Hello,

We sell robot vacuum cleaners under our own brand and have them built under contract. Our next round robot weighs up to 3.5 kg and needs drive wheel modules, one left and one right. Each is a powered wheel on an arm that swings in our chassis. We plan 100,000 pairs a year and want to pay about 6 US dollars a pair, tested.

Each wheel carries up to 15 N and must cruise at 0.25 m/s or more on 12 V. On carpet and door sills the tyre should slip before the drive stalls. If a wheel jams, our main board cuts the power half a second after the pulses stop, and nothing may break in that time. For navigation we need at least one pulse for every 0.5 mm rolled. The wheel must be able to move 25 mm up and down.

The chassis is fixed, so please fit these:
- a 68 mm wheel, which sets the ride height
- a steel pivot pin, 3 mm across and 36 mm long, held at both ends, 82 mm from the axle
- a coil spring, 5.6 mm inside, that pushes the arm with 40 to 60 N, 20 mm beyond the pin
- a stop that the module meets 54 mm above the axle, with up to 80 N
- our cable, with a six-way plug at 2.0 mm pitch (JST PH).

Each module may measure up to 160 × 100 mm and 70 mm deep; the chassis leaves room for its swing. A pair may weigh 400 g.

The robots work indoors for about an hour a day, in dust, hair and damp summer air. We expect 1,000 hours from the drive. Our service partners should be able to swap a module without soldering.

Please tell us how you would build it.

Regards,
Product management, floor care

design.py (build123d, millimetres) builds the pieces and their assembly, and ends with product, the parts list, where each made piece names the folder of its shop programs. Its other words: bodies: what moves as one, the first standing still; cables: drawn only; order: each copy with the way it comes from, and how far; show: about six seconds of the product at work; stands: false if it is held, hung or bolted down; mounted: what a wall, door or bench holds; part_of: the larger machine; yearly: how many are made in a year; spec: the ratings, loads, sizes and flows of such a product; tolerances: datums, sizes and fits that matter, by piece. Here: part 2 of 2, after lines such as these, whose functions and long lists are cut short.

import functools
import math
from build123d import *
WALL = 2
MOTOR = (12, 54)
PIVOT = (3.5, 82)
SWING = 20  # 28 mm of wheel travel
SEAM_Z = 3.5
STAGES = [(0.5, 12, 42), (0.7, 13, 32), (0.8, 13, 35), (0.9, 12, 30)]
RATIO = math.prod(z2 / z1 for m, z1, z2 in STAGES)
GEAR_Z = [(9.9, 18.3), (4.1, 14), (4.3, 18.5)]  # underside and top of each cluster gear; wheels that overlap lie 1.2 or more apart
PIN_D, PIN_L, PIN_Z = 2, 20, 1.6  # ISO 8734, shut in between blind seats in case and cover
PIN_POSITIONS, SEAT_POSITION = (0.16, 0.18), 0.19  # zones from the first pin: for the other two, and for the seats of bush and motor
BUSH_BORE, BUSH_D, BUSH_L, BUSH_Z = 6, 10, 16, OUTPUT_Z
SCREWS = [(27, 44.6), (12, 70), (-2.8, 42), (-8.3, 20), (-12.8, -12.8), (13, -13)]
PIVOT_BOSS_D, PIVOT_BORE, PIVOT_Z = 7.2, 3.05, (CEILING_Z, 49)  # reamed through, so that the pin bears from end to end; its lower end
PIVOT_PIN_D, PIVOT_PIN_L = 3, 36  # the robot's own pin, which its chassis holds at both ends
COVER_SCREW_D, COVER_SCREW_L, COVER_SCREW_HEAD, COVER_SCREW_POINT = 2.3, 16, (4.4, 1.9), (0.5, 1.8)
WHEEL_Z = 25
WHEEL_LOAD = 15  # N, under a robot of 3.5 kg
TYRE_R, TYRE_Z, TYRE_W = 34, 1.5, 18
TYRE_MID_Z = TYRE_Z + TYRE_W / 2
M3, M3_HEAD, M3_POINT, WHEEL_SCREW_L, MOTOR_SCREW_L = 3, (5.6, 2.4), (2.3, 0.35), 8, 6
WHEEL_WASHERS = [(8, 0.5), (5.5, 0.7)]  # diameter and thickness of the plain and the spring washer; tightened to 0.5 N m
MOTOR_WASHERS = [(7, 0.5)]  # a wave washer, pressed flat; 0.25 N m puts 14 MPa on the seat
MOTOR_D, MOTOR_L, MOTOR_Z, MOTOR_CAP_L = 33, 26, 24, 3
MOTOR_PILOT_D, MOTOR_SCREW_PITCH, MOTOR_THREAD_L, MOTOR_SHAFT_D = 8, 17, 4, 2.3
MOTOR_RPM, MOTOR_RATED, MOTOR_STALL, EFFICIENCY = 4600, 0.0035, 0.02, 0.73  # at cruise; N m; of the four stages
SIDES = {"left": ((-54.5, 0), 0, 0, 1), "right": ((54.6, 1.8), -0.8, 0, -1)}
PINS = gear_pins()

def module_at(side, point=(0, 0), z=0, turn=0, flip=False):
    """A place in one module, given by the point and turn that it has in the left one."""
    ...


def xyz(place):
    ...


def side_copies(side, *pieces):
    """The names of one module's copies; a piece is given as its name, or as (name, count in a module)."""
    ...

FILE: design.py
def module_entries(side):
    """Bodies, joins, joints, couples, drive and order of assembly of one module."""
    one = lambda name: side_copies(side, name)[0]
    case, cover = f"{side.title()} gear case-1", f"{side.title()} gear cover-1"
    pins, cover_screws, motor_screws = (side_copies(side, p) for p in (("Gear pin", 3), ("Cover screw", 6), ("Motor screw", 2)))
    on_board = side_copies(side, "Encoder emitter", "Encoder detector", "Socket")
    arm, wheel, rotor = f"{side} arm", f"{side} wheel", f"{side} rotor"
    train = [rotor, f"{side} first gear", f"{side} second gear", f"{side} third gear", wheel]
    toothed = side_copies(side, "Motor pinion", "First gear", "Second gear", "Third gear", "Output gear")
    up, down, hand = [0, 0, 1], [0, 0, -1], SIDES[side][3]
    put = lambda copies, way, travel: {"put": copies if isinstance(copies, list) else [copies], "from": way, "travel": travel}
    return {
        "bodies": {
            arm: [case, cover, *cover_screws, *pins, *motor_screws, *on_board, *side_copies(side, "Bush", "Motor", "Encoder board")],
            rotor: side_copies(side, "Motor shaft", "Motor pinion", "Encoder disc"),
            **{body: [copy] for body, copy in zip(train[1:4], toothed[1:4])},
            # The thrust washer floats on the shaft and is counted with it
            wheel: side_copies(side, "Output shaft", "Output gear", "Thrust washer", "Wheel hub", "Tyre", "Wheel screw"),
        },
        "joins": [
            *[[copy, case, "press"] for copy in [*pins, one("Bush")]],
            *[[copy, one("Encoder board"), "solder"] for copy in on_board + [one("Motor")]],
            [one("Motor pinion"), one("Motor shaft"), "press"],
            [one("Encoder disc"), one("Motor shaft"), "press"],
            [one("Output gear"), one("Output shaft"), "press"],
            [one("Wheel hub"), one("Output shaft"), "press"],
            [one("Tyre"), one("Wheel hub"), "overmould"],
        ],
        "joints": [
            {"name": f"{side} swing", "type": "hinge", "on": "chassis", "moves": arm, "at": xyz(module_at(side, PIVOT, sum(PIVOT_Z) / 2)), "axis": [0, 0, -hand],
             "range": [0, SWING], "hosted": True, "holds_by": "load"},
            *[{"name": body, "type": "hinge", "on": arm, "moves": body, "at": xyz(module_at(side, centre, z)), "axis": [0, 0, hand]}
              for body, centre, z in zip(train, [MOTOR, *PINS, (0, 0)], [MOTOR_Z, *[sum(z) / 2 for z in GEAR_Z], BUSH_Z + BUSH_L / 2])],
        ],
        "couples": [{"follows": train[k], "drive": train[k + 1], "ratio": -STAGES[k][2] / STAGES[k][1], "between": toothed[k : k + 2]} for k in (3, 2, 1, 0)],
        "drives": [{"joint": wheel, "by": side_copies(side, "Motor", "Motor shaft"), "rated": round(MOTOR_RATED * RATIO * EFFICIENCY, 2),
                    "peak": round(MOTOR_STALL * RATIO * EFFICIENCY, 2), "speed": round(MOTOR_RPM * 6 / RATIO)}],
        "order": [
            {"group": f"{side} board", "steps": [{"put": [one("Encoder board")]}, put(on_board[:2], up, 10), put(on_board[2], down, 10)]},
            {"group": f"{side} motor", "steps": [{"put": side_copies(side, "Motor", "Motor shaft")}, put(one("Motor pinion"), down, 10),
                                                 put(f"@{side} board", up, 15), put(one("Encoder disc"), up, 10)]},
            {"group": f"{side} axle", "steps": [{"put": [one("Output shaft")]}, put(one("Output gear"), up, 35)]},
            # The tyre has no way on or off: its melt is shot round the hub in a second mould
            {"group": f"{side} tyred wheel", "steps": [{"put": [one("Wheel hub")]}, {"put": [one("Tyre")], "in_place": "poured"}]},
            {"group": f"{side} module", "steps": [
                {"put": [case]},
                put([*pins, one("Bush")], down, 35),
                put(f"@{side} motor", up, 40),
                put(motor_screws, down, 25),
                put(f"@{side} axle", down, 45),
                *[put(copy, down, 20) for copy in toothed[1:4]],  # teeth and pins get 1 g of grease, which isn't drawn
                put(cover, down, 15),
                put(cover_screws, down, 25),
                put(one("Thrust washer"), up, 15),
                put(f"@{side} tyred wheel", up, 30),
                put(one("Wheel screw"), up, 15),
            ]},
        ],
    }


def seat_tolerances(side, pin_z, *others):
    """The seats lie in one block of the mould, and are placed from the first pin, where the teeth are finest.
    At the edge of these zones, and with all play pushed apart, every mesh keeps a contact ratio of 1.1 or more."""
    hand = SIDES[side][3]
    first, *seats = [[round(hand * x, 2), round(y, 2), z] for x, y, z in [*[(*pin, pin_z) for pin in PINS], *others]]
    zones = [*PIN_POSITIONS, *[SEAT_POSITION] * len(others)]
    return {"datums": [[hand * SCREWS[0][0], SCREWS[0][1] + WALL, SEAM_Z], first], "features": [{"at": seat, "position": zone} for seat, zone in zip(seats, zones)]}


def sems_thread(length, washers):
    return [{"male": True, "d": M3, "pitch": 0.5, "from": [0, 0, 0], "to": [0, 0, sum(thickness for _, thickness in washers) - length]}]


PIVOT_PINS = ["Pivot pin-1", "Pivot pin-2"]
LEFT, RIGHT = module_entries("left"), module_entries("right")
MOTOR_NAME = "brushed DC motor 33 x 26 with knurled rear shaft, 12 V, 6000 rpm, 3.5 mN m rated, 20 mN m and 1.2 A stalled, with self-resetting thermal cut-out in the end cap, opens at 100 °C"

product = {
    "name": "Robot vacuum drive wheel modules, left and right",
    "yearly": 100000,
    "part_of": "robot vacuum cleaner",
    "stands": False,
    "mounted": PIVOT_PINS,
    "pieces": {
        "Left gear case": {"folder": "left_gear_case", "material": "ABS", "finish": "#24231f plastic"},
        "Right gear case": {"folder": "right_gear_case", "material": "ABS", "finish": "#24231f plastic"},
        "Left gear cover": {"folder": "left_gear_cover", "material": "ABS", "finish": "#24231f plastic"},
        "Right gear cover": {"folder": "right_gear_cover", "material": "ABS", "finish": "#24231f plastic"},
        "Wheel hub": {"folder": "wheel_hub", "material": "ABS", "finish": "#30302c plastic"},
        "Tyre": {"folder": "tyre", "material": "TPE", "finish": "#383834 rubber"},
        "Motor pinion": {"folder": "motor_pinion", "material": "brass C360", "finish": "brass"},
        "First gear": {"folder": "first_gear", "material": "acetal (POM)", "finish": "white plastic"},
        "Second gear": {"folder": "second_gear", "material": "PA6", "finish": "white plastic"},
        "Third gear": {"folder": "third_gear", "material": "acetal (POM)", "finish": "white plastic"},
        "Output gear": {"folder": "output_gear", "material": "PA6", "finish": "white plastic"},
        "Output shaft": {"folder": "output_shaft", "material": "cold-heading steel C10C", "finish": "steel"},
        "Encoder disc": {"folder": "encoder_disc", "material": "acetal (POM)", "finish": "#24231f plastic"},
        "Encoder board": {"folder": "encoder_board", "material": "FR4", "finish": "#1f3c6e plastic"},
        "Motor": {"bought": MOTOR_NAME, "material": "steel", "finish": "zinc steel", "grams": 62,
                  "threads": [{"male": False, "d": M3, "pitch": 0.5, "from": [x, 0, 0], "to": [x, 0, MOTOR_THREAD_L]} for x in (MOTOR_SCREW_PITCH / 2, -MOTOR_SCREW_PITCH / 2)]},
        "Motor shaft": {"bought": MOTOR_NAME, "material": "steel", "finish": "steel", "grams": 1.5},
        "Encoder emitter": {"bought": "side-looking infrared LED IR928-6C, 940 nm, 1.2 V 20 mA", "material": "epoxy", "finish": "#e6d8e0 plastic", "grams": 0.1},
        "Encoder detector": {"bought": "side-looking phototransistor PT928-6C, 30 V 20 mA", "material": "epoxy", "finish": "#e6d8e0 plastic", "grams": 0.1},
        "Socket": {"bought": "JST S6B-PH-K connector, 6 ways at 2.0 mm, 2 A", "material": "PA66", "finish": "white plastic", "grams": 0.4},
        "Bush": {"bought": "sintered bronze bush 6 x 10 x 16", "material": "sintered bronze SINT-A50, oil-soaked", "finish": "bronze, brass-coloured", "grams": 5.31},
        "Gear pin": {"bought": "hardened dowel pin 2 m6 x 20, steel, ISO 8734", "material": "hardened steel, 60 HRC", "finish": "ground steel", "grams": 0.49},
        "Pivot pin": {"bought": f"hardened and ground steel axle pin {PIVOT_PIN_D} h6 x {PIVOT_PIN_L}", "material": "hardened steel, 58 HRC", "finish": "blackened steel", "grams": 2},
        "Thrust washer": {"bought": "shim ring 6 x 12 x 0.5, steel, DIN 988", "material": "steel strip, cold rolled", "finish": "steel", "grams": 0.333},
        "Wheel screw": {"bought": f"sems pan head screw M3 x {WHEEL_SCREW_L}, cross recess, with captive spring washer and plain washer 8 x 0.5, nylon locking patch",
                        "material": "steel", "finish": "zinc steel", "grams": 1, "threads": sems_thread(WHEEL_SCREW_L, WHEEL_WASHERS)},
        "Motor screw": {"bought": f"sems pan head screw M3 x {MOTOR_SCREW_L}, cross recess, with captive wave spring washer 7 x 0.5, nylon locking patch",
                        "material": "steel", "finish": "zinc steel", "grams": 0.8, "threads": sems_thread(MOTOR_SCREW_L, MOTOR_WASHERS)},
        "Cover screw": {"bought": f"TAPPING {COVER_SCREW_D}x{COVER_SCREW_L}", "finish": "blackened steel"},
    },
    "bodies": {"chassis": PIVOT_PINS, **LEFT["bodies"], **RIGHT["bodies"]},
    **{key: LEFT[key] + RIGHT[key] for key in ("joins", "joints", "couples", "drives")},
    "order": [*LEFT["order"], *RIGHT["order"], {"put": PIVOT_PINS}, *[{"put": [f"@{side} module"], "from": [0, 0, 1], "travel": 45} for side in SIDES]],
    "show": [
        {"move": {"left wheel": 360, "right wheel": 360}, "seconds": 2, "steady": True},
        {"move": {"left wheel": 540, "right wheel": 540, "left swing": SWING, "right swing": SWING}, "seconds": 1.2},
        {"move": {"left wheel": 720, "right wheel": 720, "left swing": 0, "right swing": 0}, "seconds": 1.2},
        {"move": {"left wheel": 1080, "right wheel": 360}, "seconds": 1.6},
    ],
    # Electrics of each module. The robot's one cable plugs into the keyed socket, and its main board holds the H-bridge and cuts the drive.
    #   Motor rail: 12 V pulsed from the robot's 14.4 V battery, 0.3 A running and 1.2 A stalled; socket pins 1 and 2 (2 A each),
    #     resettable fuse (holds 0.5 A, trips at 1 A), choke, 100 nF across the brushes, motor tabs soldered into the board.
    #     The fuse guards against a short. A jammed wheel is switched off by the robot, at any duty, half a second after its pulses stop.
    #     If that fails, the thermal cut-out inside the motor, in series with a brush, opens at 100 °C.
    #   Encoder rail: 5 V, 12 mA, from the robot's regulator; pin 5 plus, pin 3 ground, pin 6 the emitter's cathode, pin 4 the signal
    #     to the robot's counter: 18 pulses a motor turn, 1044 a wheel turn, 0.2 mm each.
    "cables": [],
    "tolerances": {
        **{f"{side.title()} gear case": seat_tolerances(side, PIN_Z + PIN_L - 1, (0, 0, BUSH_Z + BUSH_L / 2), (*MOTOR, MOTOR_Z - WALL / 2)) for side in SIDES},
        **{f"{side.title()} gear cover": seat_tolerances(side, PIN_Z + 1) for side in SIDES},
    },
    "spec": {
        "grams": 330,
        "volts": 12,
        "rpm": MOTOR_RPM,
        "loads": [{"joint": drive["joint"], "newton_metres": drive["peak"]} for drive in LEFT["drives"] + RIGHT["drives"]]
        + [{"on": side_copies(side, "Tyre")[0], "newtons": WHEEL_LOAD, "way": [SIDES[side][3], 0, 0],
            "at": xyz(module_at(side, (-TYRE_R, 0), WHEEL_Z + TYRE_MID_Z))} for side in SIDES],
    },
}
